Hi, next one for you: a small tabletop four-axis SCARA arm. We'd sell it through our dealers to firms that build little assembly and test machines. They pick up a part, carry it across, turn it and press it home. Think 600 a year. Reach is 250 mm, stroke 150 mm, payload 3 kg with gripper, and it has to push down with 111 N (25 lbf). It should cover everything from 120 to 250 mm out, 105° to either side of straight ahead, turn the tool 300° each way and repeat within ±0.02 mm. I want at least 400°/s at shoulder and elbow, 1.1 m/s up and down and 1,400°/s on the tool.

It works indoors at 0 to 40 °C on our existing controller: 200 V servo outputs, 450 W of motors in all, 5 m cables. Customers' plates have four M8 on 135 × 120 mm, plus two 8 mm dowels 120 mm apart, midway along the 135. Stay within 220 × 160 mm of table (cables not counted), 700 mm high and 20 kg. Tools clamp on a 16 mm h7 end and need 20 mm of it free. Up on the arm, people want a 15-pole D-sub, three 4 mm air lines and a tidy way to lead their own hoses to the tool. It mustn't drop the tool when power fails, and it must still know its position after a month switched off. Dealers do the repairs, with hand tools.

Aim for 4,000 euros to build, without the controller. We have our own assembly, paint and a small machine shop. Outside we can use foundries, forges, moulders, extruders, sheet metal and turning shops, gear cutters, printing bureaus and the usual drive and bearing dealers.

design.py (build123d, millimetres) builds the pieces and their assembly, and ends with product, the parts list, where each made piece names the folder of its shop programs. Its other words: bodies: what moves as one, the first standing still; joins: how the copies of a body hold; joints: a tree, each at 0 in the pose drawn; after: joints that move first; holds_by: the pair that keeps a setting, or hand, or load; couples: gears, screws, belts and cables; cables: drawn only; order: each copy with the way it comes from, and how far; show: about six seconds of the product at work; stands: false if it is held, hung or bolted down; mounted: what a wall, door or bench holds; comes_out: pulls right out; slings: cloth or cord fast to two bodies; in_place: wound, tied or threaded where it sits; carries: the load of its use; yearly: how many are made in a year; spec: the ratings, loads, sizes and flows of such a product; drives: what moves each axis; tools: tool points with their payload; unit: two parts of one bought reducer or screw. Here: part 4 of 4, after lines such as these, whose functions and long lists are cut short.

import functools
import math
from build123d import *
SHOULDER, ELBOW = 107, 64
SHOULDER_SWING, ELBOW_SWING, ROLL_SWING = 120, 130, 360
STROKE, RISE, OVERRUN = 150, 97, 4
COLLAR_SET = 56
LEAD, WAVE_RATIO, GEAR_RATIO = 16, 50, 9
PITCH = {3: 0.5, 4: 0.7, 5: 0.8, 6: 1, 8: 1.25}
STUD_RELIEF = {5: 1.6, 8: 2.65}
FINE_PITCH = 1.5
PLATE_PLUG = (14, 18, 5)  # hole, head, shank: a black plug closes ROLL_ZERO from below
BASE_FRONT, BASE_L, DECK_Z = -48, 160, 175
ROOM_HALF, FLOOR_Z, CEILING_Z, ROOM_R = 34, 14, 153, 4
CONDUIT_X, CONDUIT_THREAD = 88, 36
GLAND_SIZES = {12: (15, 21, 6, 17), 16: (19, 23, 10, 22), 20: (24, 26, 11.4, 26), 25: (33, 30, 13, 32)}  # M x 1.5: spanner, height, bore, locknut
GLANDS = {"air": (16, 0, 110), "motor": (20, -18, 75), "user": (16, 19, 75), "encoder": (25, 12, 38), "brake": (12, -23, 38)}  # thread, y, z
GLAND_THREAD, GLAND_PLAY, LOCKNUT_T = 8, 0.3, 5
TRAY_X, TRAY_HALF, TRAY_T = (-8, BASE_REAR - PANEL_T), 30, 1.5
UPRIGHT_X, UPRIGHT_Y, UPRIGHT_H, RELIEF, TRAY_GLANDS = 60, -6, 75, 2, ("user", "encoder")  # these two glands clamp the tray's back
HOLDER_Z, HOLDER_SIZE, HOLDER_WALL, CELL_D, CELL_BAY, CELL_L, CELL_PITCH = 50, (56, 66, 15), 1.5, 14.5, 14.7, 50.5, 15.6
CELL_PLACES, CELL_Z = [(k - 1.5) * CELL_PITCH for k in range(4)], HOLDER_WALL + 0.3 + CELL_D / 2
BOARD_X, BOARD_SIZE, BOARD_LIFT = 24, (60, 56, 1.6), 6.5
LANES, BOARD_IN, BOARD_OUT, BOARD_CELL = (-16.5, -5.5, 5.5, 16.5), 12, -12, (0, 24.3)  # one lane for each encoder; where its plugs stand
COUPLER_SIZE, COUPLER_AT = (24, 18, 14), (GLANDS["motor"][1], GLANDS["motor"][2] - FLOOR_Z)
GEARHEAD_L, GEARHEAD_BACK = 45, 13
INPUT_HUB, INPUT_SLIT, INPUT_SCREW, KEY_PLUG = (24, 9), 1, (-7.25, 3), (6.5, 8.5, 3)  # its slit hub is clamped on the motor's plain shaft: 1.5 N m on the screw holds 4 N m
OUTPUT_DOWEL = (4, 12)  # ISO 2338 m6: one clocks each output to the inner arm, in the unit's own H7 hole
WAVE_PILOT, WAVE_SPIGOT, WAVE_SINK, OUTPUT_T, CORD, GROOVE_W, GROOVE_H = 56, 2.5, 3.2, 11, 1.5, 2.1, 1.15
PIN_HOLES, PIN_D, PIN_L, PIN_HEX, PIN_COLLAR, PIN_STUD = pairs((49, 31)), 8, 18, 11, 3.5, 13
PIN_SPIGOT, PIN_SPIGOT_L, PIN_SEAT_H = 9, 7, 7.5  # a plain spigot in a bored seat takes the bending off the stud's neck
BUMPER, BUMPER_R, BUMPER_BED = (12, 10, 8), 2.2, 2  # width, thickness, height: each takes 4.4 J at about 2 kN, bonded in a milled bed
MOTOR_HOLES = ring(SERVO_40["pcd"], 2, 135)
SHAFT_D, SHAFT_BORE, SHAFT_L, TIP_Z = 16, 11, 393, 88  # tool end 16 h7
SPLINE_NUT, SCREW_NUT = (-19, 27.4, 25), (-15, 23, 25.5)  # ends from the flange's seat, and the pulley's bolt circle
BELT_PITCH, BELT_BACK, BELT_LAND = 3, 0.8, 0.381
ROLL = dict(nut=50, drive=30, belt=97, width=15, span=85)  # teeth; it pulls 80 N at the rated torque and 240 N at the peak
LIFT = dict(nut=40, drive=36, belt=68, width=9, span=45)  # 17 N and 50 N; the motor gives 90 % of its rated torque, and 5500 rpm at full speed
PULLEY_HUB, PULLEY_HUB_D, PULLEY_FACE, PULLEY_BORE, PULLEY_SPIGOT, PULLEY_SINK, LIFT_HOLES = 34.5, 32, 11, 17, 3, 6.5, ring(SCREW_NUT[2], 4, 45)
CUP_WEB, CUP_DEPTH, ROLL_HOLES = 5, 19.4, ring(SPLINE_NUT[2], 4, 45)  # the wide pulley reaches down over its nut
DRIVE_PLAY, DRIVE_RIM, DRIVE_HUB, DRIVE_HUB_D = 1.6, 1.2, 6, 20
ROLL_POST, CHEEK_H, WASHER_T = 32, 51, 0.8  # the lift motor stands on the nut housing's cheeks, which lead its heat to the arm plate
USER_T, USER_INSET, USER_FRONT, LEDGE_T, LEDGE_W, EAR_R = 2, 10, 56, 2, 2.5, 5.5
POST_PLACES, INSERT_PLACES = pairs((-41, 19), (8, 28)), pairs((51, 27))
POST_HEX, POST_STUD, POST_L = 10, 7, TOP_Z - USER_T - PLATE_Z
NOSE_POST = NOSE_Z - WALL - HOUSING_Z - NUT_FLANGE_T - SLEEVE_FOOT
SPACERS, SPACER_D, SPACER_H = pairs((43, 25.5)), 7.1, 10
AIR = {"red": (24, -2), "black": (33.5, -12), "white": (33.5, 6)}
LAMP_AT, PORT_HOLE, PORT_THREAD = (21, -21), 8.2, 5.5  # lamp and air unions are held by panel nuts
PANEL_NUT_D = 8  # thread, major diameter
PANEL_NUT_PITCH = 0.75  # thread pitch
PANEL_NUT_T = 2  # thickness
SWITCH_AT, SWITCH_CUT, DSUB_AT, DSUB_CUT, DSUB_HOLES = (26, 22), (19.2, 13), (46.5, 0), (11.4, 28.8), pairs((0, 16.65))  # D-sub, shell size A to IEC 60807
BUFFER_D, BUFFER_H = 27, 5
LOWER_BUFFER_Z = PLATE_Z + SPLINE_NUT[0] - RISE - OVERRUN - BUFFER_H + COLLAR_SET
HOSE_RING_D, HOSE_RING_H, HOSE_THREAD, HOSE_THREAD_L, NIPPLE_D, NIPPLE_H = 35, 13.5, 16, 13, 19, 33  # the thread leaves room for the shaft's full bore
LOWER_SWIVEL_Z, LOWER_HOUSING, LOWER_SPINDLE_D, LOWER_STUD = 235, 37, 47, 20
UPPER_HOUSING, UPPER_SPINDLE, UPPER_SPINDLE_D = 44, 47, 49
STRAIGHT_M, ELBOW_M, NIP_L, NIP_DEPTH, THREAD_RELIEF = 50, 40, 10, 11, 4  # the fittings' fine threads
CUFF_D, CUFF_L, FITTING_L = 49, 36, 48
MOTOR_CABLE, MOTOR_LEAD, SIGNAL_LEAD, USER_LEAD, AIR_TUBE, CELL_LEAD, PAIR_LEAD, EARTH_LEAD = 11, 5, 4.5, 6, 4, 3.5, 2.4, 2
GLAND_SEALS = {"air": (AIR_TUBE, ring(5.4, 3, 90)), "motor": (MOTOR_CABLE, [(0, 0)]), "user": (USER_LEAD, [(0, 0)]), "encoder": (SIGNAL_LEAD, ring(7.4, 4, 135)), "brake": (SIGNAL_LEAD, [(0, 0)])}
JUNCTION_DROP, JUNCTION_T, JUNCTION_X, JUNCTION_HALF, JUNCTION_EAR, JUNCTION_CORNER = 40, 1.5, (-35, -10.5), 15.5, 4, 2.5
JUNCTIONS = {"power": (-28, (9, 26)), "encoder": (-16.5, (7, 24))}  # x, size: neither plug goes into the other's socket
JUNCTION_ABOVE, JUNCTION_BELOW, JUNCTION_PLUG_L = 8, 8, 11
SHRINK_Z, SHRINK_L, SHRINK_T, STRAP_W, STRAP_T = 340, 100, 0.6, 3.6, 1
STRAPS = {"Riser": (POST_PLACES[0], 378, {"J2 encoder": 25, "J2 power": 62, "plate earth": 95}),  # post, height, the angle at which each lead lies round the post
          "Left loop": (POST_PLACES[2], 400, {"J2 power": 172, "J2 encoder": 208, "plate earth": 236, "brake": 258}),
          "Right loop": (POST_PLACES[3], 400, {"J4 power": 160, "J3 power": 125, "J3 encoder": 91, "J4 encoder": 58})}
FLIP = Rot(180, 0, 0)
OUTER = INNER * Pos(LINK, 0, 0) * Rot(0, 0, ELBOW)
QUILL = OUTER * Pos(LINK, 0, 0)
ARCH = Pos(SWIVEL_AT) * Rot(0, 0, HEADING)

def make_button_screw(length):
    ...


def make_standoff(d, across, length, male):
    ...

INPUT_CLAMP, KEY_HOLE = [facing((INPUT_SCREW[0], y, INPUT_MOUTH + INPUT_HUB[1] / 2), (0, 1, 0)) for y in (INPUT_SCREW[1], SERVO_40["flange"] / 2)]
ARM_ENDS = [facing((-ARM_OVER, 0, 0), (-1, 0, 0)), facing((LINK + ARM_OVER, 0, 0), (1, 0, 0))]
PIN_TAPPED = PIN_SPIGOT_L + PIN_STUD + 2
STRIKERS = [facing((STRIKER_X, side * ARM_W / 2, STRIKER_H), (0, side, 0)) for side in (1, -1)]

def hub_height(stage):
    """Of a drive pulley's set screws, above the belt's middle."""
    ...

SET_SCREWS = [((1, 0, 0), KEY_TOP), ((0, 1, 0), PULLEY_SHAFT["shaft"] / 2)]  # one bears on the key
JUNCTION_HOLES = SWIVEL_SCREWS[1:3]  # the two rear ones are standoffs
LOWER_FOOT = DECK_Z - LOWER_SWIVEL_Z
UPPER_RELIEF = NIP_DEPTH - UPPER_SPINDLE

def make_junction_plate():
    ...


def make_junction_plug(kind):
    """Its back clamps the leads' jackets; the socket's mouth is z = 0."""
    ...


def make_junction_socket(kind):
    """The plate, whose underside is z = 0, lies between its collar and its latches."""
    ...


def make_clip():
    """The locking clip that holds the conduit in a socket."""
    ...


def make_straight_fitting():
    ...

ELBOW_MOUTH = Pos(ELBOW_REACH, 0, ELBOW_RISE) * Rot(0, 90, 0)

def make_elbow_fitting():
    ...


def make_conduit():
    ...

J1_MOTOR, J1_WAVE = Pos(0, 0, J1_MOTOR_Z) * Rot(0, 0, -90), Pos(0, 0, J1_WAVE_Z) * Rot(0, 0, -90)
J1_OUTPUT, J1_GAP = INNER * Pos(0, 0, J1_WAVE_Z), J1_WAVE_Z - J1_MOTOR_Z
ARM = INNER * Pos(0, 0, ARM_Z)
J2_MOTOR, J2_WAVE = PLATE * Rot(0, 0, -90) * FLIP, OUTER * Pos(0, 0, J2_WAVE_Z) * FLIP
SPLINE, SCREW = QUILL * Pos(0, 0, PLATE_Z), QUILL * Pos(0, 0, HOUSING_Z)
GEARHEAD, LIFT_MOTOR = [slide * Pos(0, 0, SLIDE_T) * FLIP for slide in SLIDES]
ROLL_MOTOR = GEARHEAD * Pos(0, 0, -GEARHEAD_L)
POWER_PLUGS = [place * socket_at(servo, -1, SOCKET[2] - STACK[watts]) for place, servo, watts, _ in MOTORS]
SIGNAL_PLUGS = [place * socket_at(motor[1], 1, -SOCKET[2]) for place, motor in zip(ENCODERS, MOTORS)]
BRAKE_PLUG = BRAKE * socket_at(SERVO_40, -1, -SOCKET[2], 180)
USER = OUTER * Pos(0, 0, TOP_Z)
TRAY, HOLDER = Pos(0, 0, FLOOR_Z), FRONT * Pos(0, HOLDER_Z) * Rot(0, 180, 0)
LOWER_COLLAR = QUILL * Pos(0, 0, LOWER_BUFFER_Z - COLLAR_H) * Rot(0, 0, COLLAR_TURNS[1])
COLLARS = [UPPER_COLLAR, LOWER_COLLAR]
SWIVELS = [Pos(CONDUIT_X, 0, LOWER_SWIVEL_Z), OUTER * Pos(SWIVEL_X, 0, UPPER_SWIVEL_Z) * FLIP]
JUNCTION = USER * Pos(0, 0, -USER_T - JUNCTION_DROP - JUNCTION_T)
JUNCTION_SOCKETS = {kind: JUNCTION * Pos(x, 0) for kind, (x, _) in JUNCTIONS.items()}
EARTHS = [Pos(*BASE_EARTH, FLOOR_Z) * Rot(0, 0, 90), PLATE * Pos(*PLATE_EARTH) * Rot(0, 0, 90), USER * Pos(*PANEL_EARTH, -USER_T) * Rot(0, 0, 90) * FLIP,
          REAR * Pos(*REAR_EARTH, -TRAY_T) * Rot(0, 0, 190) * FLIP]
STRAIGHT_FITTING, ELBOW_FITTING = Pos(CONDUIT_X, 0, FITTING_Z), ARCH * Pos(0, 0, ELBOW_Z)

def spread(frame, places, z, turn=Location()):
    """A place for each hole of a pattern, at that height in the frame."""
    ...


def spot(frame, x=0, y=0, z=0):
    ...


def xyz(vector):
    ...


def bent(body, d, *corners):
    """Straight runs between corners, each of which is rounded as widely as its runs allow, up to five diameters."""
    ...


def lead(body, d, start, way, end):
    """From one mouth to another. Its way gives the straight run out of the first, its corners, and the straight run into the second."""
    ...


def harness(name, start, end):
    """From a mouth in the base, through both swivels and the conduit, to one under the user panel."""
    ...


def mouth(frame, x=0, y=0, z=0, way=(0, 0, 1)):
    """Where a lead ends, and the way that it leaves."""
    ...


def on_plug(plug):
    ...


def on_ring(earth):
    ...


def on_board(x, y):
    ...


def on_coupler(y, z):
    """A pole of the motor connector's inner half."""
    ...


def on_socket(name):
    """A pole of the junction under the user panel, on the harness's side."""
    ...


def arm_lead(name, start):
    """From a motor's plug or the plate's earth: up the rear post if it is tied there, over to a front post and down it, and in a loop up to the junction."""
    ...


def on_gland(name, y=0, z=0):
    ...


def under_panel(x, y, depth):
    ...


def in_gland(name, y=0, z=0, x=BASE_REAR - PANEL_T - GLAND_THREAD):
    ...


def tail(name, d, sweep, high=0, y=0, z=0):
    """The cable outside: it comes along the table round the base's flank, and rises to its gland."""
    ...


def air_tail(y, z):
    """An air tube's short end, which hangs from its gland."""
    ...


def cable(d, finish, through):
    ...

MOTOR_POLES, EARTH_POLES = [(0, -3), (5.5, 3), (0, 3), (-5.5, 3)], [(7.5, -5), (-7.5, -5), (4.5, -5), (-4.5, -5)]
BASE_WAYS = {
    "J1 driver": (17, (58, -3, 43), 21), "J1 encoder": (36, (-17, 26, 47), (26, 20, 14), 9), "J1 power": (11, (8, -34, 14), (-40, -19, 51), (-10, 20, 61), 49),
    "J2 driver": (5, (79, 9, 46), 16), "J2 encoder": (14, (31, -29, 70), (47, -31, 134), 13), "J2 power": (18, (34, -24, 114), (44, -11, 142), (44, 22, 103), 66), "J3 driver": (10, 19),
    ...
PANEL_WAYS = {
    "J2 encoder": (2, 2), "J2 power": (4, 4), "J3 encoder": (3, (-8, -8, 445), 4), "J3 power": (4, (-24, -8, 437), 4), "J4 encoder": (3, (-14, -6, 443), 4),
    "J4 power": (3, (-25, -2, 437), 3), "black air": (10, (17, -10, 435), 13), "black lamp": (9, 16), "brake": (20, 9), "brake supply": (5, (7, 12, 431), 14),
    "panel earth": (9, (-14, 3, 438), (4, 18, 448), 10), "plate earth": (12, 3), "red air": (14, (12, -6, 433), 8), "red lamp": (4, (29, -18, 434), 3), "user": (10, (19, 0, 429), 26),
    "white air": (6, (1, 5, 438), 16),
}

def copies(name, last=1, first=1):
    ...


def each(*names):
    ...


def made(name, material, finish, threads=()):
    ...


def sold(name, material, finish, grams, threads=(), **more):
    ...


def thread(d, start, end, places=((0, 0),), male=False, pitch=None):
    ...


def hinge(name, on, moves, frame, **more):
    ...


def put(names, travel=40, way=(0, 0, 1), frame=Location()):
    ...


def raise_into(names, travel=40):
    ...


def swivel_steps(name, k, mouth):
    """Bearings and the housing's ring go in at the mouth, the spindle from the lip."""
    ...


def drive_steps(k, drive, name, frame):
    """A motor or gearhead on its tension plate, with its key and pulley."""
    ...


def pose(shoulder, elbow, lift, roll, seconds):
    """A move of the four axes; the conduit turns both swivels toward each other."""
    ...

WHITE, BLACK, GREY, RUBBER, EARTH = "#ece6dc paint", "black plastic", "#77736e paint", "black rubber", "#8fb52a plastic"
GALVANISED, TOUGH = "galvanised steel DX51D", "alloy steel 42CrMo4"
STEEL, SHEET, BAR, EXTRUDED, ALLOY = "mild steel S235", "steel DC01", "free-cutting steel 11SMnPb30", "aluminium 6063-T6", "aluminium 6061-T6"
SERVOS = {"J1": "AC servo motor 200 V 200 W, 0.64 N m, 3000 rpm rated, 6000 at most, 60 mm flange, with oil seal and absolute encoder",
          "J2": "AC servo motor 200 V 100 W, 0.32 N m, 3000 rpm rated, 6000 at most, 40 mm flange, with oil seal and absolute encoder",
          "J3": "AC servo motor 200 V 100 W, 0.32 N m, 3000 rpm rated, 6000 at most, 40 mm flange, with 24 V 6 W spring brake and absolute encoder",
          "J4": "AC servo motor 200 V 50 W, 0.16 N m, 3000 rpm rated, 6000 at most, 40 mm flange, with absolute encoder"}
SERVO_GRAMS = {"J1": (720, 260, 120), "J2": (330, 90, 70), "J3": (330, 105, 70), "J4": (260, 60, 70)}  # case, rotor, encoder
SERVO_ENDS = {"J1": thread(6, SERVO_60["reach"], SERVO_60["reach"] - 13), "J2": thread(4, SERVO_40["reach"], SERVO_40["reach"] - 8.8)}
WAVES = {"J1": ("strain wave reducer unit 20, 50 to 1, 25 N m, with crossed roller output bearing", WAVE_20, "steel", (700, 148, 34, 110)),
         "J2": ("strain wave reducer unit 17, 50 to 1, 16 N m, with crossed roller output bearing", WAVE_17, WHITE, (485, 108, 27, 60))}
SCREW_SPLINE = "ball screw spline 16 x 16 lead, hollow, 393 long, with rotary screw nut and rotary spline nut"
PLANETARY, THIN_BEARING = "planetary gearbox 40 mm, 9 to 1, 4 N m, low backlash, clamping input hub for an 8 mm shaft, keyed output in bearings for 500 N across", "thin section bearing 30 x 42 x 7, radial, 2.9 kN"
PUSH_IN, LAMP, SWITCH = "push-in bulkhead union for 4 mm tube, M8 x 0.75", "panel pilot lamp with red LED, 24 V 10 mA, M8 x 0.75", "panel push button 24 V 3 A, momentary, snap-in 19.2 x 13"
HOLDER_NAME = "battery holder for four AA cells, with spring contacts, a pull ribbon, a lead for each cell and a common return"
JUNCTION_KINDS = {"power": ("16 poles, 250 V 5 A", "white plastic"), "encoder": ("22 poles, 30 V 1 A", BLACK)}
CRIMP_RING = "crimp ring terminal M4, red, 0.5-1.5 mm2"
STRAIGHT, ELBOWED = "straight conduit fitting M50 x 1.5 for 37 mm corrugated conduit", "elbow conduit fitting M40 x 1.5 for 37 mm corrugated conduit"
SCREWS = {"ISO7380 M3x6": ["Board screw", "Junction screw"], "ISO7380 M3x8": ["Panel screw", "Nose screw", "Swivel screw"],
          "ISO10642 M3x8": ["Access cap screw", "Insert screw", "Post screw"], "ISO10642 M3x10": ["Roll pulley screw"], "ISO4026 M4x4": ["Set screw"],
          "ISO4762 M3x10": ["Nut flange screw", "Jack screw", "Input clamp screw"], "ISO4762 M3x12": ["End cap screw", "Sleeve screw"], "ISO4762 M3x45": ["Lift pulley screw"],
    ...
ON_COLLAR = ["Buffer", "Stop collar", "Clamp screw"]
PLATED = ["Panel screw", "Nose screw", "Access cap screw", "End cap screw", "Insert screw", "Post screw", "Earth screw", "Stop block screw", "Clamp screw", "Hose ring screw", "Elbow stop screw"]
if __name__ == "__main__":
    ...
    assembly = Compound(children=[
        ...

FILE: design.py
        *[p * make_standoff(3, 5.5, JUNCTION_DROP, 8) for p in spread(USER, JUNCTION_HOLES, -USER_T, FLIP)],  # Junction standoff
        JUNCTION * make_junction_plate(),  # Junction plate-1
        *[p * make_button_screw(6) for p in spread(JUNCTION, JUNCTION_HOLES, 0, FLIP)],  # Junction screw
        JUNCTION_SOCKETS["power"] * make_junction_socket("power"),  # Harness power socket-1
        JUNCTION_SOCKETS["encoder"] * make_junction_socket("encoder"),  # Harness encoder socket-1
        JUNCTION_SOCKETS["power"] * Pos(0, 0, -JUNCTION_BELOW) * make_junction_plug("power"),  # Arm power plug-1
        JUNCTION_SOCKETS["encoder"] * Pos(0, 0, -JUNCTION_BELOW) * make_junction_plug("encoder"),  # Arm encoder plug-1
        STRAIGHT_FITTING * make_straight_fitting(),  # Straight fitting-1
        STRAIGHT_FITTING * Pos(0, 0, FITTING_L) * make_clip(),  # Straight fitting clip-1
        ELBOW_FITTING * make_elbow_fitting(),  # Elbow fitting-1
        ELBOW_FITTING * ELBOW_MOUTH * make_clip(),  # Elbow fitting clip-1
        ARCH * make_conduit(),  # Conduit-1
    ])


product = {
    "name": "Tabletop SCARA robot, 250 mm reach, 150 mm stroke",
    "yearly": 600,
    "pieces": {
        **made("Base", EXTRUDED, WHITE, thread(CONDUIT_THREAD, DECK_Z, CEILING_Z, [(CONDUIT_X, 0)], pitch=FINE_PITCH)),
        **made("Front panel", GALVANISED, WHITE),
        **made("Rear panel", GALVANISED, WHITE),
        **made("Connector tray", SHEET, "zinc steel"),
        **made("Backup board", "FR4", "green"),
        **made("Motor flange", BAR, WHITE),
        **made("Stop block", STEEL, "blackened steel"),
        **made("Inner arm", ALLOY, WHITE, thread(PIN_D, PIN_SEAT_H, PIN_TAPPED, PIN_HOLES)),
        **made("End cap", "ABS", "#ece6dc plastic"),
        **made("Access cap", "aluminium 5052-H32", WHITE),
        **made("Stop pin", TOUGH, "blackened steel", thread(PIN_D, -PIN_SPIGOT_L - STUD_RELIEF[PIN_D], -PIN_SPIGOT_L - PIN_STUD, male=True)),
        **made("Arm plate", "aluminium A356", WHITE, thread(5, 0, -POST_STUD - 1.5, POST_PLACES)),
        **made("Nut housing", ALLOY, "aluminium"),
        **made("Stop sleeve", ALLOY, "black anodised aluminium"),
        **made("Roll nut pulley", ALLOY, "aluminium"),
        **made("Lift nut pulley", ALLOY, "aluminium"),
        **made("Tension plate", STEEL, "zinc steel"),
        **made("Panel post", BAR, "zinc steel", thread(5, -STUD_RELIEF[5], -POST_STUD, male=True)),
        **made("Cover", "ABS", "#ece6dc plastic"),
        **made("User panel", STEEL, WHITE),
        **made("Stop collar", ALLOY, "aluminium"),
        **made("Hose ring", ALLOY, GREY, thread(HOSE_THREAD, HOSE_RING_H, 0, pitch=FINE_PITCH)),
        **made("Lower swivel spindle", BAR, "black paint", thread(CONDUIT_THREAD, LOWER_FOOT - 3.15, LOWER_FOOT - LOWER_STUD, male=True, pitch=FINE_PITCH)),
        **made("Lower swivel housing", BAR, "black paint", thread(STRAIGHT_M, LOWER_HOUSING, LOWER_HOUSING - NIP_DEPTH, pitch=FINE_PITCH)),
        **made("Upper swivel spindle", BAR, "black paint", thread(ELBOW_M, -UPPER_SPINDLE, UPPER_RELIEF, pitch=FINE_PITCH)),
        **made("Upper swivel housing", BAR, "black paint"),
        **made("Junction plate", SHEET, "zinc steel"),
        # Motors and gearing
        **{f"{axis} motor": sold(name, "steel", "black paint", SERVO_GRAMS[axis][0]) for axis, name in SERVOS.items()},
        **{f"{axis} rotor": sold(name, "steel", "steel", SERVO_GRAMS[axis][1], SERVO_ENDS.get(axis, ())) for axis, name in SERVOS.items()},
        **{f"{axis} encoder": sold(name, "PA6", "#9c2a22 plastic", SERVO_GRAMS[axis][2]) for axis, name in SERVOS.items()},
        "J3 brake": sold(SERVOS["J3"], "steel", "dark grey paint", 200),
        **{f"{axis} circular spline": sold(name, "steel", finish, grams[0], thread(4, 0, unit["plate"], unit["holes"]) if axis == "J2" else ()) for axis, (name, unit, finish, grams) in WAVES.items()},
        **{f"{axis} output bearing": sold(name, "steel", "steel", grams[1], thread(unit["bolt"], unit["face"], unit["face"] - 9, unit["bolts"])) for axis, (name, unit, _, grams) in WAVES.items()},
        **{f"{axis} flexspline": sold(name, "steel", "steel", grams[2]) for axis, (name, _, _, grams) in WAVES.items()},
        **{f"{axis} wave generator": sold(name, "steel", "steel", grams[3]) for axis, (name, _, _, grams) in WAVES.items()},
        "J1 key": sold("feather key, form A, 5 x 5 x 16", "steel", "steel", 2.9),
        "J2 key": sold("feather key, form A, 2 x 2 x 10", "steel", "steel", 0.3),
        "Pulley key": sold("feather key, form A, 3 x 3 x 16", "steel", "steel", 1.1),
        "J1 end washer": sold("large or penny washer ISO7093 M6, 18 x 1.6, zinc steel", "steel", "zinc steel", 2.8),
        "J2 end washer": sold("large or penny washer ISO7093 M4, 12 x 1, zinc steel", "steel", "zinc steel", 0.8),
        **{f"{axis} flange O-ring": {"bought": f"ORING {unit['seal']}x{CORD}"} for axis, (_, unit, _, _) in WAVES.items()},
        **{f"{axis} motor O-ring": {"bought": f"ORING {unit['servo']['seal']}x{CORD}"} for axis, (_, unit, _, _) in WAVES.items()},
        **{f"{axis} output O-ring": {"bought": f"ORING {unit['output_seal']}x{CORD}"} for axis, (_, unit, _, _) in WAVES.items()},
        "Gearhead housing": sold(PLANETARY, "steel", "steel", 230, thread(4, -GEARHEAD_L, GEARHEAD_BACK - GEARHEAD_L, MOTOR_HOLES)),
        "Gearhead output": sold(PLANETARY, "steel", "steel", 80),
        "Gearhead input": sold(PLANETARY, "steel", "steel", 45, [{"male": False, "d": 3, "pitch": PITCH[3], "from": xyz(spot(INPUT_CLAMP, z=-INPUT_SCREW[1] - INPUT_SLIT / 2)), "to": xyz(spot(INPUT_CLAMP, z=-12))}]),
        **{name: sold(f"ribbed blanking plug for a {size[0]} mm hole, polyethylene", "HDPE", BLACK, grams) for name, size, grams in (("Gearhead plug", KEY_PLUG, 0.1), ("Plate plug", PLATE_PLUG, 0.4))},
        "Screw spline shaft": sold(SCREW_SPLINE, "steel", "steel", 320),
        "Spline nut bearing": sold(SCREW_SPLINE, "steel", "steel", 100),
        "Screw nut bearing": sold(SCREW_SPLINE, "steel", "steel", 100),
        "Spline nut": sold(SCREW_SPLINE, "steel", "steel", 230, thread(3, SPLINE_NUT[1], SPLINE_NUT[1] - 7, ROLL_HOLES)),
        "Screw nut": sold(SCREW_SPLINE, "steel", "steel", 190, thread(3, SCREW_NUT[0], SCREW_NUT[0] + 7, LIFT_HOLES)),
        **{f"{name} drive pulley": sold(f"flanged 3GT timing pulley with short hub, {stage['drive']} teeth, for {stage['width']} mm belt, bore 8 H7 with 3 mm keyway", "aluminium", "aluminium", grams, [
            {"male": False, "d": 4, "pitch": PITCH[4], "from": [x * DRIVE_HUB_D / 2, y * DRIVE_HUB_D / 2, hub_height(stage)], "to": [x * tip, y * tip, hub_height(stage)]} for (x, y, _), tip in SET_SCREWS])
           for name, stage, grams in (("Roll", ROLL, 32), ("Lift", LIFT, 33))},
        **{f"{name} belt": sold(f"timing belt round-tooth 3 mm, 3GT with glass cords, {stage['width']} wide, endless, {stage['belt'] * BELT_PITCH} long, {stage['belt']} teeth", "rubber", "black", grams, flexible=True)
           for name, stage, grams in (("Roll", ROLL, 9), ("Lift", LIFT, 4))},
        "Buffer": sold("self-adhesive urethane buffer ring 16 x 27 x 5, 90 Shore A", "rubber", "#7a3418 rubber", 2.3),
        "Elbow buffer": sold("urethane bumper block {} x {} x {}, 95 Shore A".format(*BUMPER), "rubber", "#7a3418 rubber", 1.1),
        "Stop pad": sold("self-adhesive urethane pad 10 x 2", "rubber", RUBBER, 0.2),
        # Swivels and conduit
        "Swivel bearing outer ring": sold(THIN_BEARING, "steel", "steel", 12),
        "Swivel bearing inner ring": sold(THIN_BEARING, "steel", "steel", 10.2),
        "Spindle snap ring": sold("flat wire snap ring SW 30 for shafts", "spring steel", "blackened steel", 2.5, flexible=True),
        "Housing snap ring": sold("flat wire snap ring SB 42 for bores", "spring steel", "blackened steel", 3.3, flexible=True),
        "Shaft snap ring": sold("flat wire snap ring SW 16 for shafts", "spring steel", "blackened steel", 0.8, flexible=True),
        "Harness liner": sold("snap-in insulating sleeve for a 25 mm bore, 56 long, polyamide", "PA6", "white plastic", 2.5),
        "Straight fitting": sold(STRAIGHT, "PA6", "#2b2b2b plastic", 60, thread(STRAIGHT_M, 0, -NIP_L, male=True, pitch=FINE_PITCH)),
        "Straight fitting clip": sold(STRAIGHT, "PA6", "#5d5b5a plastic", 3),
        "Elbow fitting": sold(ELBOWED, "PA6", "#2b2b2b plastic", 90, thread(ELBOW_M, 0, -NIP_L, male=True, pitch=FINE_PITCH)),
        "Elbow fitting clip": sold(ELBOWED, "PA6", "#5d5b5a plastic", 3),
        "Conduit": sold("corrugated flexible conduit 37 mm for moving cables, polyamide", "PA6", "#232323 plastic", 60, flexible=True),

        # Electric and air fittings
        **{f"{name.title()} gland": sold(f"cable gland M{d} x 1.5, black nylon, with a seal for {len(GLAND_SEALS[name][1])} x {GLAND_SEALS[name][0]} mm", "PA6", BLACK, 0.03 * d * d,
                                         thread(d, 0, -GLAND_THREAD, male=True, pitch=FINE_PITCH)) for name, (d, _, _) in GLANDS.items()},
        "Harness bush": sold("slit multi-hole strain relief grommet for a 25 mm hole, NBR", "rubber", RUBBER, 3),
        **{f"Locknut M{d}": sold(f"gland locknut M{d} x 1.5, nylon", "PA6", BLACK, 0.1 * d, thread(d, 0, LOCKNUT_T, pitch=FINE_PITCH)) for d in GLAND_SIZES},
        "Battery holder": sold(HOLDER_NAME, "PP", BLACK, 16),
        "Pull ribbon": sold(HOLDER_NAME, "fabric", "red", 0.1),
        "Lithium cell": sold("lithium thionyl chloride primary cell AA 3.6 V 2.4 Ah", "steel", "#6b3f9e plastic", 17),
        "Motor connector": sold("panel connector pair, 20 poles, 250 V 9 A, keyed, snap-in", "PA6", "white plastic", 12),
        "Power plug": sold("keyed motor plug, 4 poles, 250 V 7 A", "PA6", "white plastic", 2),
        "Brake plug": sold("keyed brake plug, 2 poles, 50 V 3 A", "PA6", "#d9b020 plastic", 1.5),
        "Encoder plug": sold("keyed encoder plug, 6 poles and a screening shell, 30 V 1 A", "PA6", BLACK, 2),
        **{f"Harness {kind} socket": sold(f"panel socket with crimp contacts, {poles}, keyed, snap-in", "PA6", finish, 3) for kind, (poles, finish) in JUNCTION_KINDS.items()},
        **{f"Arm {kind} plug": sold(f"latching plug with crimp contacts and cable clamp, {poles}, keyed", "PA6", finish, 3) for kind, (poles, finish) in JUNCTION_KINDS.items()},
        "Post sleeve": sold(f"heat-shrink sleeve 12.7 mm, 2 to 1, {SHRINK_L} long, polyolefin", "HDPE", BLACK, 2, flexible=True),
        **{f"{strap} tie": sold(f"cable tie {STRAP_W} x 140, polyamide", "PA6", "white plastic", 0.4, flexible=True) for strap in STRAPS},
        "Air fitting": sold(PUSH_IN, "brass", "nickel", 7, thread(PANEL_NUT_D, 0, -PORT_THREAD, male=True, pitch=PANEL_NUT_PITCH)),
        **{f"{colour.title()} release collar": sold(PUSH_IN, "acetal", f"{colour} plastic", 0.3) for colour in AIR},
        "Alarm lamp": sold(LAMP, "brass", "black paint", 6, thread(PANEL_NUT_D, 0, -PORT_THREAD, male=True, pitch=PANEL_NUT_PITCH)),
        "Alarm lamp lens": sold(LAMP, "PC", "red plastic", 0.4),
        "Brake release switch": sold(SWITCH, "PA6", BLACK, 5),
        "Brake release button": sold(SWITCH, "PA6", "white plastic", 1),
        "User connector": sold("D-sub socket, 15 poles, 30 V 1 A", "PBT", "#4f8fc4 plastic", 9),
        "Hose nipple": sold("hose nipple 19 mm with 11 mm bore and M16 x 1.5 thread", "acetal", "#f4eee8 plastic", 10, thread(HOSE_THREAD, 0, -HOSE_THREAD_L, male=True, pitch=FINE_PITCH)),
        # Fasteners
        **{name: {"bought": size, **({"finish": "nickel"} if name in PLATED else {})} for size, names in SCREWS.items() for name in names},
        "Striker screw": {"bought": "ISO4762 M5x6", "finish": "blackened steel"},
        "Slot washer": {"bought": "ISO7089 M4"},
        "J2 output washer": {"bought": "ISO7089 M5"},
        "Output dowel": {"bought": "ISO2338 {}x{}".format(*OUTPUT_DOWEL)},
        "Holder stud": {"bought": "STUD M3x6", "finish": WHITE},
        "Holder nut": {"bought": "ISO4035 M3"},
        "Panel nut": sold("thin panel nut M8x0.75, hexagon 10, 2 thick, brass", "brass", "nickel", 0.69, thread(PANEL_NUT_D, 0, PANEL_NUT_T, pitch=PANEL_NUT_PITCH)),
        "Screw lock": sold("male-female hexagon standoff M3 x 5 + 6, 5.5 across flats, brass", "brass", "nickel", 1.2, thread(3, 0, -6, male=True) + thread(3, 5, 1)),
        "Connector nut": {"bought": "ISO4032 M3"},
        "Earth washer": sold("serrated lock washer M4, DIN 6798 A", "spring steel", "zinc steel", 0.2),
        "Earth ring": sold(CRIMP_RING, "copper, tinned", "tin", 0.56),
        "Earth sleeve": sold(CRIMP_RING, "pvc", "red plastic", 0.08),
        "Earth stud": {"bought": "STUD M4x10"},
        "Earth nut": {"bought": "ISO4032 M4"},
        "Cover insert": {"bought": "INSERT M3x4"},
        "Board standoff": {"bought": f"STANDOFF M3x{TRAY_T + BOARD_LIFT:g}"},
        "Panel spacer": {"bought": f"STANDOFF M4x{USER_T + SPACER_H:g}"},
        **{f"{name} standoff": sold(f"male-female hexagon standoff M{d} x {length:g} + {male}, {across} across flats, steel", "steel", "zinc steel", round(0.006 * across**2 * length, 1),
                                    thread(d, 0, -male, male=True) + thread(d, length, length - 10))
           for name, d, across, length, male in (("Roll", 4, 7, ROLL_POST, 8), ("Nose", 3, 5.5, NOSE_POST, 12), ("Junction", 3, 5.5, JUNCTION_DROP, 8))},
    },
    "bodies": {
        "base": ["Base-1"],
        "shoulder rotor": each("J1 rotor", "J1 key", "J1 wave generator", "J1 end washer", "J1 end screw"),
        "inner arm": [*each("Inner arm", "J1 output bearing", "J1 flexspline", "J1 output O-ring", "Access cap", "J2 output bearing", "J2 flexspline", "J2 output O-ring"),
                      *copies("J1 output screw", 8), *copies("Access cap screw", 4), *copies("End cap", 2), *copies("End cap screw", 4), *copies("Stop pin", 2),
                      *copies("Striker screw", 2), "Elbow stop screw-1", *copies("Output dowel", 2), *copies("J2 output washer", 6), *copies("J2 output screw", 6)],
        "outer arm": [*each("Arm plate", "J2 circular spline", "J2 flange O-ring", "J2 motor O-ring", "J2 motor", "J2 encoder", "Spline nut bearing", "Screw nut bearing", "Nut housing", "Stop sleeve", "Gearhead housing",
                            "J4 motor", "J4 encoder", "J3 motor", "J3 brake", "J3 encoder", "Roll belt", "Lift belt", "Cover", "User panel", "Red release collar", "Black release collar",
                            "White release collar", "Alarm lamp", "Alarm lamp lens", "Brake release switch", "Brake release button", "User connector", "Upper swivel housing", "Earth stud", "Earth nut"),
                      *copies("J2 flange screw", 6), *copies("J2 motor screw", 2), *copies("Nut flange screw", 6), *copies("Sleeve screw", 4), *copies("Housing screw", 6), *copies("Roll standoff", 4),
                      *copies("Tension plate", 2), *copies("Slot washer", 8), *copies("Slot screw", 8), *copies("Jack screw", 2), *copies("Drive screw", 4),
                      *copies("J4 motor screw", 2), *copies("Power plug", 4, 2), "Brake plug-1", *copies("Encoder plug", 4, 2), *copies("Panel post", 4), *copies("Nose standoff", 2),
                      *copies("Cover insert", 2), *copies("Nose screw", 2), *copies("Post screw", 4), *copies("Insert screw", 2), *copies("Panel spacer", 2), *copies("Air fitting", 3),
                      *copies("Panel nut", 4), *copies("Screw lock", 2), *copies("Connector nut", 2), *copies("Earth washer", 3, 2), *copies("Earth ring", 3, 2), *copies("Earth sleeve", 3, 2), "Earth screw-2", "Harness bush-2",
                      *copies("Swivel bearing outer ring", 4, 3), "Housing snap ring-2", *copies("Swivel screw", 2), *copies("Elbow buffer", 2), "Plate plug-1", "Gearhead plug-1",
                      *copies("Post sleeve", 4), *copies("Junction standoff", 2), *copies("Junction screw", 2), *[f"{strap} tie-1" for strap in STRAPS],
                      *each("Junction plate", "Harness power socket", "Harness encoder socket", "Arm power plug", "Arm encoder plug")],
        "elbow rotor": each("J2 rotor", "J2 key", "J2 wave generator", "J2 end washer", "J2 end screw"),
        "spline nut": [*each("Spline nut", "Roll nut pulley"), *copies("Roll pulley screw", 4)],
        "shaft": [*each("Screw spline shaft", "Shaft snap ring", "Hose ring", "Hose nipple", *ON_COLLAR), *copies("Hose ring screw", 2)],
        "lower collar": [f"{name}-2" for name in ON_COLLAR],
        "screw nut": [*each("Screw nut", "Lift nut pulley"), *copies("Lift pulley screw", 4)],
        "lift rotor": [*each("J3 rotor", "Lift drive pulley"), "Pulley key-2", *copies("Set screw", 4, 3)],
        "gearhead output": [*each("Gearhead output", "Roll drive pulley"), "Pulley key-1", *copies("Set screw", 2)],
        "roll rotor": each("J4 rotor", "Gearhead input", "Input clamp screw"),
        "lower swivel": [*each("Lower swivel housing", "Housing snap ring", "Straight fitting", "Straight fitting clip", "Conduit"), *copies("Swivel bearing outer ring", 2)],
        "upper swivel": [*each("Upper swivel spindle", "Harness liner", "Elbow fitting", "Elbow fitting clip"), "Spindle snap ring-2", *copies("Swivel bearing inner ring", 4, 3)],
    },
    "joins": [
        *[[name, "Connector tray-1", "press"] for name in copies("Board standoff", 4)],
        *[[name, "User panel-1", "press"] for name in (*copies("Panel spacer", 2), "Earth stud-1")],
        ["Harness bush-1", "Lower swivel spindle-1", "press"],
        ["Harness liner-1", "Upper swivel spindle-1", "snap"],
        ["Earth stud-2", "Rear panel-1", "press"],
        *[[name, "Front panel-1", "press"] for name in copies("Holder stud", 2)],
        *[[name, "Inner arm-1", "press"] for name in copies("Output dowel", 2)],
        *[[name, "Arm plate-1", "glue"] for name in copies("Elbow buffer", 2)],
        ["Plate plug-1", "Arm plate-1", "press"],
        ["Gearhead plug-1", "Gearhead housing-1", "press"],
        ["Gearhead input-1", "J4 rotor-1", "clamp"],
        ["Harness bush-2", "User panel-1", "snap"],
        *[[name, "Battery holder-1", "snap"] for name in copies("Lithium cell", 4)],
        *[[name, "Stop block-1", "glue"] for name in copies("Stop pad", 2)],
        *[[name, "Cover-1", "press"] for name in copies("Cover insert", 2)],  # melted in hot
        ["Stop collar-1", "Screw spline shaft-1", "clamp"],
        *[[f"Buffer-{k}", f"Stop collar-{k}", "glue"] for k in (1, 2)],
        *[[f"Power plug-{k}", f"J{k} motor-1", "snap"] for k in (1, 2, 3, 4)],
        ["Brake plug-1", "J3 brake-1", "snap"],
        *[[f"Encoder plug-{k}", f"J{k} encoder-1", "snap"] for k in (1, 2, 3, 4)],
        ["Motor connector-1", "Connector tray-1", "snap"],
        *[[f"Harness {kind} socket-1", other, "snap"] for kind in JUNCTIONS for other in ("Junction plate-1", f"Arm {kind} plug-1")],
        *[[f"Post sleeve-{k}", f"Panel post-{k}", "press"] for k in (1, 2, 3, 4)],  # shrunk on hot
        *[[f"{strap} tie-1", f"Post sleeve-{POST_PLACES.index(post) + 1}", "tie"] for strap, (post, _, _) in STRAPS.items()],
        ["Brake release switch-1", "User panel-1", "snap"],
        ["Conduit-1", "Straight fitting clip-1", "snap"],
        ["Conduit-1", "Elbow fitting clip-1", "snap"],
    ],
    "joints": [
        hinge("shoulder", "base", "inner arm", J1_OUTPUT, range=[180 - SHOULDER_SWING - SHOULDER, 180 + SHOULDER_SWING - SHOULDER]),
        hinge("elbow", "inner arm", "outer arm", J2_WAVE, range=[-ELBOW_SWING - ELBOW, ELBOW_SWING - ELBOW]),
        hinge("roll", "outer arm", "spline nut", SPLINE, range=[-ROLL_SWING, ROLL_SWING]),
        # The ranges are the robot's own. A fixed zone in the controller keeps the outer arm off the base, the lower swivel and the conduit: with the shoulder more than 70
        # from straight ahead, the elbow's limit on the side that folds toward them falls evenly from 130 to 90 at the shoulder's end.
        {"name": "lift", "type": "slide", "on": "spline nut", "moves": "shaft", "at": xyz(SPLINE.position), "axis": [0, 0, 1], "range": [RISE - STROKE, RISE],
         "after": {"lower collar": -COLLAR_SET}},
        # The collar is no axis: it is set by hand, with its clamp screw loosened
        {"name": "lower collar", "type": "slide", "on": "shaft", "moves": "lower collar", "at": xyz(LOWER_COLLAR.position), "axis": [0, 0, 1], "range": [TIP_Z - LOWER_BUFFER_Z - 2 * BUFFER_H, 0],
         "comes_out": True, "holds_by": ["Stop collar-2", "Screw spline shaft-1"]},
        hinge("shoulder rotor", "base", "shoulder rotor", J1_MOTOR),
        hinge("elbow rotor", "outer arm", "elbow rotor", J2_MOTOR),
        hinge("screw nut", "outer arm", "screw nut", SCREW),
        hinge("lift rotor", "outer arm", "lift rotor", LIFT_MOTOR),
        hinge("gearhead output", "outer arm", "gearhead output", GEARHEAD),
        hinge("roll rotor", "outer arm", "roll rotor", ROLL_MOTOR),
        hinge("lower swivel", "base", "lower swivel", SWIVELS[0], range=[-40, 135], holds_by="load"),  # the swivels have no stops: these are the turns that the conduit gives them
        hinge("upper swivel", "outer arm", "upper swivel", SWIVELS[1], range=[-140, 220], holds_by="load"),
    ],
    "couples": [
        {"follows": "shoulder rotor", "drive": "shoulder", "ratio": -WAVE_RATIO, "between": ["J1 wave generator-1", "J1 flexspline-1"], "unit": True},
        {"follows": "elbow rotor", "drive": "elbow", "ratio": WAVE_RATIO, "between": ["J2 wave generator-1", "J2 flexspline-1"], "unit": True},
        {"follows": "screw nut", "drive": "lift", "ratio": -360 / LEAD, "between": ["Screw nut-1", "Screw spline shaft-1"], "unit": True},  # it also turns with the roll, to keep the height
        {"follows": "lift rotor", "drive": "screw nut", "between": ["Lift drive pulley-1", "Lift nut pulley-1"], "belt": "Lift belt-1"},
        {"follows": "gearhead output", "drive": "roll", "between": ["Roll drive pulley-1", "Roll nut pulley-1"], "belt": "Roll belt-1"},
        {"follows": "roll rotor", "drive": "gearhead output", "ratio": GEAR_RATIO, "between": ["Gearhead input-1", "Gearhead output-1"], "unit": True},
    ],
    "slings": [["Conduit-1", "lower swivel", "upper swivel"]],
    "drives": [
        {"joint": "shoulder", "by": ["J1 motor-1", "J1 rotor-1"], "rated": 24, "peak": 56, "speed": 488},
        {"joint": "elbow", "by": ["J2 motor-1", "J2 rotor-1"], "rated": 12, "peak": 34, "speed": 488},
        {"joint": "lift", "by": ["J3 motor-1", "J3 rotor-1"], "rated": 111, "peak": 330, "speed": 1316, "brake": True, "with": "roll"},
        {"joint": "roll", "by": ["J4 motor-1", "J4 rotor-1"], "rated": 1.9, "peak": 5.7, "speed": 1600},
    ],
    "tools": [{"on": "Screw spline shaft-1", "at": xyz(spot(QUILL, z=TIP_Z)), "payload_kg": 3}],
    # Electrics. The drivers, the supplies, their fuses and the stop button stand in the controller's cabinet; its stop circuit opens the contactor ahead of all four drivers.
    #   200 V three-phase PWM, one driver for each motor: the motor cable (17 cores of 0.75 mm2) runs to the motor connector, and a lead of four cores, one of them earth, to each plug.
    #     J1 200 W, 1.6 A, 4.9 A peak; J2 and J3 100 W, 0.9 A, 2.8 A peak; J4 50 W, 0.6 A, 1.8 A peak.
    #     The leads for J2 to J4, the brake's pair and the arm plate's earth pass the power socket under the user panel (16 poles), and the three encoder leads with their screens the one beside it (22).
    #   Protective earth, the motor cable's last core: a wire each from the motor connector's inner half to the base, the rear panel with its tray, the arm plate and the user panel.
    #   5 V, 0.1 A for each encoder, from its driver's encoder input: four screened cables run to the backup board, and four screened leads of six cores (5 V, 0 V, data pair, backup pair)
    #     on to the encoders. Each screen passes the board on a pin of its own, is earthed through the board's standoffs, and ends on its plug's shell; each driver's 0 V has a track of its own.
    #   3.6 V, 0.2 mA from the lithium cells: five cores run to the backup board, where each cell has its own resistor and diode, and each encoder's turn counter another diode.
    #   24 V, 0.25 A for the brake: three cores (0 V, the controller's brake output, standing 24 V) run to the release button, and a pair on to the brake's plug; the button bridges the output.
    #   24 V, 1 A at most on each of the user's 15 cores: the user cable runs to the D-sub, and a spare pair of it on to the alarm lamp, 10 mA.
    #   Air, 8 bar at most: three 4 mm tubes run to the push-in unions.
    "cables": [
        cable(MOTOR_CABLE, RUBBER, tail("motor", MOTOR_CABLE, 11) + bent("base", MOTOR_CABLE, in_gland("motor"), in_gland("motor", x=UPRIGHT_X + COUPLER_SIZE[0] / 2))),
        *[cable(EARTH_LEAD, EARTH, lead("base", EARTH_LEAD, on_coupler(*pole), BASE_WAYS[name], on_ring(earth))) for pole, name, earth in zip(EARTH_POLES, ("base earth", "rear earth"), EARTHS[::3])],
        *[cable(EARTH_LEAD, EARTH, harness(name, on_coupler(*pole), end)) for pole, name, end in zip(EARTH_POLES[2:], ("plate earth", "panel earth"), (on_socket("plate earth"), on_ring(EARTHS[2])))],
        cable(EARTH_LEAD, EARTH, arm_lead("plate earth", on_ring(EARTHS[1]))),
        cable(MOTOR_LEAD, RUBBER, lead("base", MOTOR_LEAD, on_coupler(*MOTOR_POLES[0]), BASE_WAYS["J1 power"], on_plug(POWER_PLUGS[0]))),
        *[cable(MOTOR_LEAD, RUBBER, harness(f"J{axis + 1} power", on_coupler(*MOTOR_POLES[axis]), on_socket(f"J{axis + 1} power"))) for axis in (1, 2, 3)],
        *[cable(MOTOR_LEAD, RUBBER, arm_lead(f"J{axis + 1} power", on_plug(POWER_PLUGS[axis]))) for axis in (1, 2, 3)],
        *[cable(SIGNAL_LEAD, RUBBER, tail("encoder", SIGNAL_LEAD, -y, 2.3 + z, y, z) + lead("base", SIGNAL_LEAD, on_gland("encoder", y, z), BASE_WAYS[f"J{axis + 1} driver"], on_board(BOARD_IN, LANES[axis])))
          for axis, (y, z) in enumerate(sorted(GLAND_SEALS["encoder"][1], key=xyz))],
        cable(SIGNAL_LEAD, RUBBER, lead("base", SIGNAL_LEAD, on_board(BOARD_OUT, LANES[0]), BASE_WAYS["J1 encoder"], on_plug(SIGNAL_PLUGS[0]))),
        *[cable(SIGNAL_LEAD, RUBBER, harness(f"J{axis + 1} encoder", on_board(BOARD_OUT, LANES[axis]), on_socket(f"J{axis + 1} encoder"))) for axis in (1, 2, 3)],
        *[cable(SIGNAL_LEAD, RUBBER, arm_lead(f"J{axis + 1} encoder", on_plug(SIGNAL_PLUGS[axis]))) for axis in (1, 2, 3)],
        cable(CELL_LEAD, "red plastic", lead("base", CELL_LEAD, mouth(HOLDER, HOLDER_WALL / 2 - HOLDER_SIZE[0] / 2, CELL_PLACES[1], HOLDER_SIZE[2]), BASE_WAYS["cells"], on_board(*BOARD_CELL))),
        cable(SIGNAL_LEAD, RUBBER, tail("brake", SIGNAL_LEAD, 4, 4) + harness("brake supply", on_gland("brake"), under_panel(*SWITCH_AT, 13))),
        cable(PAIR_LEAD, RUBBER, lead("outer arm", PAIR_LEAD, under_panel(SWITCH_AT[0] + 6, SWITCH_AT[1], 13), PANEL_WAYS["brake"], on_socket("brake"))),
        cable(PAIR_LEAD, RUBBER, arm_lead("brake", on_plug(BRAKE_PLUG))),
        cable(USER_LEAD, RUBBER, tail("user", USER_LEAD, 3, 9) + harness("user", on_gland("user"), under_panel(*DSUB_AT, 10))),
        *[cable(1.4, f"{colour} plastic", lead("outer arm", 1.4, under_panel(DSUB_AT[0], y - 8, 10), PANEL_WAYS[f"{colour} lamp"], under_panel(LAMP_AT[0], LAMP_AT[1] + y, 12))) for colour, y in (("red", 1.4), ("black", -1.4))],
        *[cable(AIR_TUBE, f"{colour} plastic", air_tail(y, z) + harness(f"{colour} air", on_gland("air", y, z), under_panel(*AIR[colour], 11)) + [["outer arm", xyz(spot(USER, *AIR[colour], -3)), [0, 0, 1]]])
          for colour, (y, z) in zip(AIR, GLAND_SEALS["air"][1])],
    ],
    "order": [
        {"put": ["Base-1"]},
        put(["Earth washer-1"], 180), put(["Earth ring-1", "Earth sleeve-1"], 180), put(["Earth screw-1"], 180),
        {"group": "keyed shoulder motor", "steps": [{"put": each("J1 motor", "J1 rotor", "J1 encoder")}, put(["J1 key-1"], 20, (1, 0, 0), J1_MOTOR)]},
        {"group": "shoulder motor", "steps": [  # built upside down, so that the O-ring lies in its groove
            {"put": ["Motor flange-1"]}, raise_into(["J1 motor O-ring-1"]), raise_into(["@keyed shoulder motor"], 50), raise_into(copies("J1 motor screw", 4), 110), raise_into(each("Power plug", "Encoder plug"))]},
        put(["@shoulder motor"], 120),
        put(["J1 flange O-ring-1"]),
        put(each("J1 circular spline", "J1 output bearing", "J1 flexspline", "J1 wave generator")),
        put(copies("J1 flange screw", 12)),
        put(["J1 end washer-1"]), put(["J1 end screw-1"]), put(["J1 output O-ring-1"]),
        {"group": "stop", "steps": [{"put": ["Stop block-1"]}, put(["Stop pad-1"], 10, (0, 1, 0)), put(["Stop pad-2"], 10, (0, -1, 0))]},
        put(["@stop"]), put(copies("Stop block screw", 2)),
        {"group": "inner arm", "steps": [
            {"put": ["Inner arm-1"]}, raise_into(["Output dowel-1"]), put(["Output dowel-2"]),  # the bare arm lies on an anvil, and a hollow punch stops on each seat's face
            raise_into(copies("Stop pin", 2)), put(["Elbow stop screw-1"]), *[put([f"Striker screw-{k}"], 15, frame=ARM * place) for k, place in enumerate(STRIKERS, 1)],
            *[put(names, 20, frame=ARM * end) for k, end in enumerate(ARM_ENDS, 1) for names in ([f"End cap-{k}"], copies("End cap screw", 2 * k, 2 * k - 1))]]},
        put(["@inner arm"], 60),
        put(copies("J1 output screw", 8)), put(["Access cap-1"]), put(copies("Access cap screw", 4)),
        {"group": "elbow motor", "steps": [{"put": each("J2 motor", "J2 rotor", "J2 encoder")}, put(["J2 key-1"], 20, (1, 0, 0), J2_MOTOR)]},
        {"group": "elbow reducer", "steps": [{"put": each("J2 circular spline", "J2 output bearing", "J2 flexspline", "J2 wave generator")}, put(["J2 flange O-ring-1"])]},
        {"group": "elbow", "steps": [
            {"put": ["Arm plate-1"]}, raise_into(copies("Elbow buffer", 2)), put(["J2 motor O-ring-1"]), put(["@elbow motor"]), put(copies("J2 motor screw", 2), 100), raise_into(["@elbow reducer"]), put(copies("J2 flange screw", 6)),
            raise_into(["J2 end washer-1"]), raise_into(["J2 end screw-1"])]},
        put(["J2 output O-ring-1"]), put(["@elbow"], 60), raise_into(copies("J2 output washer", 6)), raise_into(copies("J2 output screw", 6)),
        put(each("Spline nut bearing", "Spline nut"), 50), put(copies("Nut flange screw", 6)), put(["Roll nut pulley-1"]), put(copies("Roll pulley screw", 4)),
        put(["Earth washer-2"]), put(["Earth ring-2", "Earth sleeve-2"]), put(["Earth screw-2"]),
        put(copies("Roll standoff", 4)),
        {"group": "roll drive", "steps": [*drive_steps(1, each("Gearhead housing", "Gearhead output", "Gearhead input"), "Roll", GEARHEAD),
                                          {"put": ["Roll belt-1"], "in_place": "wound"}]},  # the endless belt is hung slack over the pulley's flange
        put(["@roll drive"], 90), put(copies("Slot washer", 4), 60), put(copies("Slot screw", 4), 60),  # the belt slides down the nut pulley's teeth
        {"group": "lift drive", "steps": [*drive_steps(2, each("J3 motor", "J3 rotor", "J3 brake", "J3 encoder"), "Lift", LIFT_MOTOR),
                                          {"put": ["Lift belt-1"], "in_place": "wound"}]},  # it too is hung slack over its pulley's flange
        {"group": "shaft", "steps": [  # the screw nut never leaves its shaft
            {"put": each("Screw nut bearing", "Screw nut", "Screw spline shaft")}, raise_into(["Lift nut pulley-1"], 260), raise_into(copies("Lift pulley screw", 4))]},
        {"group": "lift unit", "steps": [  # built on the bench; the drive slides in between the cheeks with its belt, on heat-sink paste
            {"put": ["Nut housing-1"]}, put(["@lift drive"], 110, (-1, 0, 0), OUTER), put(copies("Slot washer", 8, 5), 120), put(copies("Slot screw", 8, 5), 130),
            put(["@shaft"], 270), put(["Stop sleeve-1"], 150), put(copies("Sleeve screw", 4), 90)]},  # the nut's pulley goes down into the belt, which stays slack
        # To pass the gearhead's ears, the lift drive is slid toward its nut to the ends of its slots, and the roll drive is drawn back in its belt by hand.
        put(["@lift unit"], 270), raise_into(copies("Housing screw", 6)),  # only then do both jack screws tension their belts, and the slot screws are tightened
        put(each("J4 motor", "J4 rotor", "J4 encoder")), put(copies("J4 motor screw", 2), 90),
        put(["Input clamp screw-1"], 40, frame=GEARHEAD * KEY_HOLE), put(["Gearhead plug-1"], 20, frame=GEARHEAD * KEY_HOLE),  # the hub is clamped once the motor's flange is tight
        put([*copies("Power plug", 4, 2), "Brake plug-1", *copies("Encoder plug", 4, 2)], 15),  # the arm's leads, made up on a board with their two junction plugs
        *[{"group": f"post {k}", "steps": [{"put": [f"Panel post-{k}"]}, put([f"Post sleeve-{k}"], 130)]} for k in (1, 2, 3, 4)],
        *[put([f"@post {k}"], 230) for k in (1, 2, 3, 4)], put(copies("Nose standoff", 2), 230),
        *[{"put": [f"{strap} tie-1"], "in_place": "tied"} for strap in STRAPS],
        {"group": "cover", "steps": [{"put": ["Cover-1"]}, put(copies("Cover insert", 2))]},
        put(["@cover"], 240), put(copies("Nose screw", 2)),  # both junction plugs are drawn up through its window
        {"group": "lower swivel", "steps": swivel_steps("Lower", 1, 1)},
        put(["@lower swivel"]),  # it is screwed into the deck while it is still empty
        {"group": "conduit", "steps": [{"put": ["Conduit-1"]}, put(each("Elbow fitting", "Elbow fitting clip"), 60, (-1, 0, 0), ARCH), raise_into(each("Straight fitting", "Straight fitting clip"))]},
        {"group": "junction", "steps": [{"put": ["Junction plate-1"]}, put(each("Harness power socket", "Harness encoder socket"), 20)]},
        {"group": "upper swivel", "steps": [*swivel_steps("Upper", 2, -1), put(["Harness liner-1"], 70)]},
        {"group": "panel", "steps": [
            {"put": ["User panel-1"]}, raise_into(copies("Panel spacer", 2)), put(["Earth stud-1"]), raise_into(["Earth washer-3"]), raise_into(["Earth ring-3", "Earth sleeve-3"]), raise_into(["Earth nut-1"]),
            *[step for k, colour in enumerate(AIR, 1) for step in (put([f"Air fitting-{k}", f"{colour.title()} release collar-1"]), raise_into([f"Panel nut-{k}"]))],
            put(each("Alarm lamp", "Alarm lamp lens")), raise_into(["Panel nut-4"]), put(each("Brake release switch", "Brake release button")),
            put(["User connector-1"]), put(copies("Screw lock", 2)), raise_into(copies("Connector nut", 2)),
            put(["@upper swivel"]), raise_into(copies("Swivel screw", 2)), raise_into(copies("Junction standoff", 2)),
            put(["@conduit"], 60),  # the empty spindle is turned up onto the elbow's thread
            # Still on the bench, with the conduit held straight, the 13 leads are drawn through with a pull tape. They carry crimped contacts, but no housings or rings yet.
            # The slit bush goes round them, their upper ends are latched into the two sockets or wired to the panel, and the unit is tested.
            raise_into(["Harness bush-2"], 15), raise_into(["@junction"]), raise_into(copies("Junction screw", 2)),
            raise_into(each("Arm power plug", "Arm encoder plug"), 15)]},  # these go in last, with the panel held 60 above the cover
        # The leads' lower ends are fed down through the lower swivel, whose housing is then turned up onto the straight fitting like a union nut: neither conduit nor leads turn.
        # For service the panel is unscrewed, lifted, unplugged and laid aside on its conduit; with the user's hoses unplugged, the cover then lifts clear.
        put(["@panel"], 340), put(copies("Post screw", 4, 2) + copies("Insert screw", 2), 160),
        {"put": ["Post screw-1"], "path": [[0, 0, 20], xyz(spot(Rot(0, 0, SHOULDER + ELBOW), 0, 80))]},  # for the driver, the elbow joint is turned until the conduit's fitting is off this screw
        {"put": ["Harness bush-1"], "path": [[0, 0, -15], [50, 0, 0]]},  # through the open rear, and round the leads; their contacts then go into the base's plugs
        put(["Buffer-1"]), put(["Stop collar-1"]), put(["Shaft snap ring-1"]), put(["Clamp screw-1"], 25, (0, 1, 0), COLLARS[0]),
        raise_into(["Buffer-2"], 110), raise_into(["Stop collar-2"], 100), put(["Clamp screw-2"], 25, (0, 1, 0), COLLARS[1]),  # the maker sets it at the shaft's scribed ring, and the user from there
        raise_into(["Plate plug-1"], 10),
        put(["Hose ring-1"]), put(copies("Hose ring screw", 2)), put(["Hose nipple-1"]),
        {"group": "tray", "steps": [{"put": ["Connector tray-1"]}, raise_into(copies("Board standoff", 4)), put(["Backup board-1"]), put(copies("Board screw", 4)), put(["Motor connector-1"], 30, (1, 0, 0))]},
        {"group": "rear panel", "steps": [  # the motor and encoder cables are wired to it on the bench; before it slides home the robot's leads are plugged in, and the user's and the brake's cable and the air tubes led out through their glands
            {"put": ["Rear panel-1"]}, put(["Earth stud-2"], 20, (1, 0, 0)), put(["@tray"], 20, (-1, 0, 0)), put([f"{name.title()} gland-1" for name in GLANDS], 20, (1, 0, 0)),
            put([*each("Locknut M12", "Locknut M20", "Locknut M25"), *copies("Locknut M16", 2)], 20, (-1, 0, 0)),
            *[put(names, 20, (-1, 0, 0)) for names in (["Earth washer-4"], ["Earth ring-4", "Earth sleeve-4"], ["Earth nut-2"])]]},
        put(["@rear panel"], 130, (1, 0, 0)), put(copies("Panel screw", 12, 7), 20, (1, 0, 0)),
        {"group": "front panel", "steps": [
            {"put": ["Front panel-1"]}, put(copies("Holder stud", 2), 20, (-1, 0, 0)),
            *[put(names, 30, (1, 0, 0)) for names in (each("Battery holder", "Pull ribbon"), copies("Holder nut", 2), copies("Lithium cell", 4))]]},
        put(["@front panel"], 30, (-1, 0, 0)), put(copies("Panel screw", 6), 20, (-1, 0, 0)),
    ],
    "show": [pose(0, 0, -52, 0, 0.5), pose(0, 0, 24, 0, 0.5), pose(135, -125, 24, -90, 1.6), pose(135, -125, -52, -90, 0.5), pose(135, -125, 24, -90, 0.5),
             pose(30, 25, 24, 180, 1.3), pose(0, 0, 24, 0, 0.8), pose(0, 0, 0, 0, 0.3)],
    "stands": False,
    "mounted": ["Base-1"],
    "carries": [{"on": ["Screw spline shaft-1"], "newtons": 30}],
    "spec": {"grams": 17000, "volts": 200, "watts": 450,
             "loads": [{"on": "Screw spline shaft-1", "newtons": 111, "way": [0, 0, 1], "at": xyz(spot(QUILL, z=TIP_Z))}, {"on": "Panel spacer-1", "newtons": 30, "way": [0, 0, -1]}]},
}
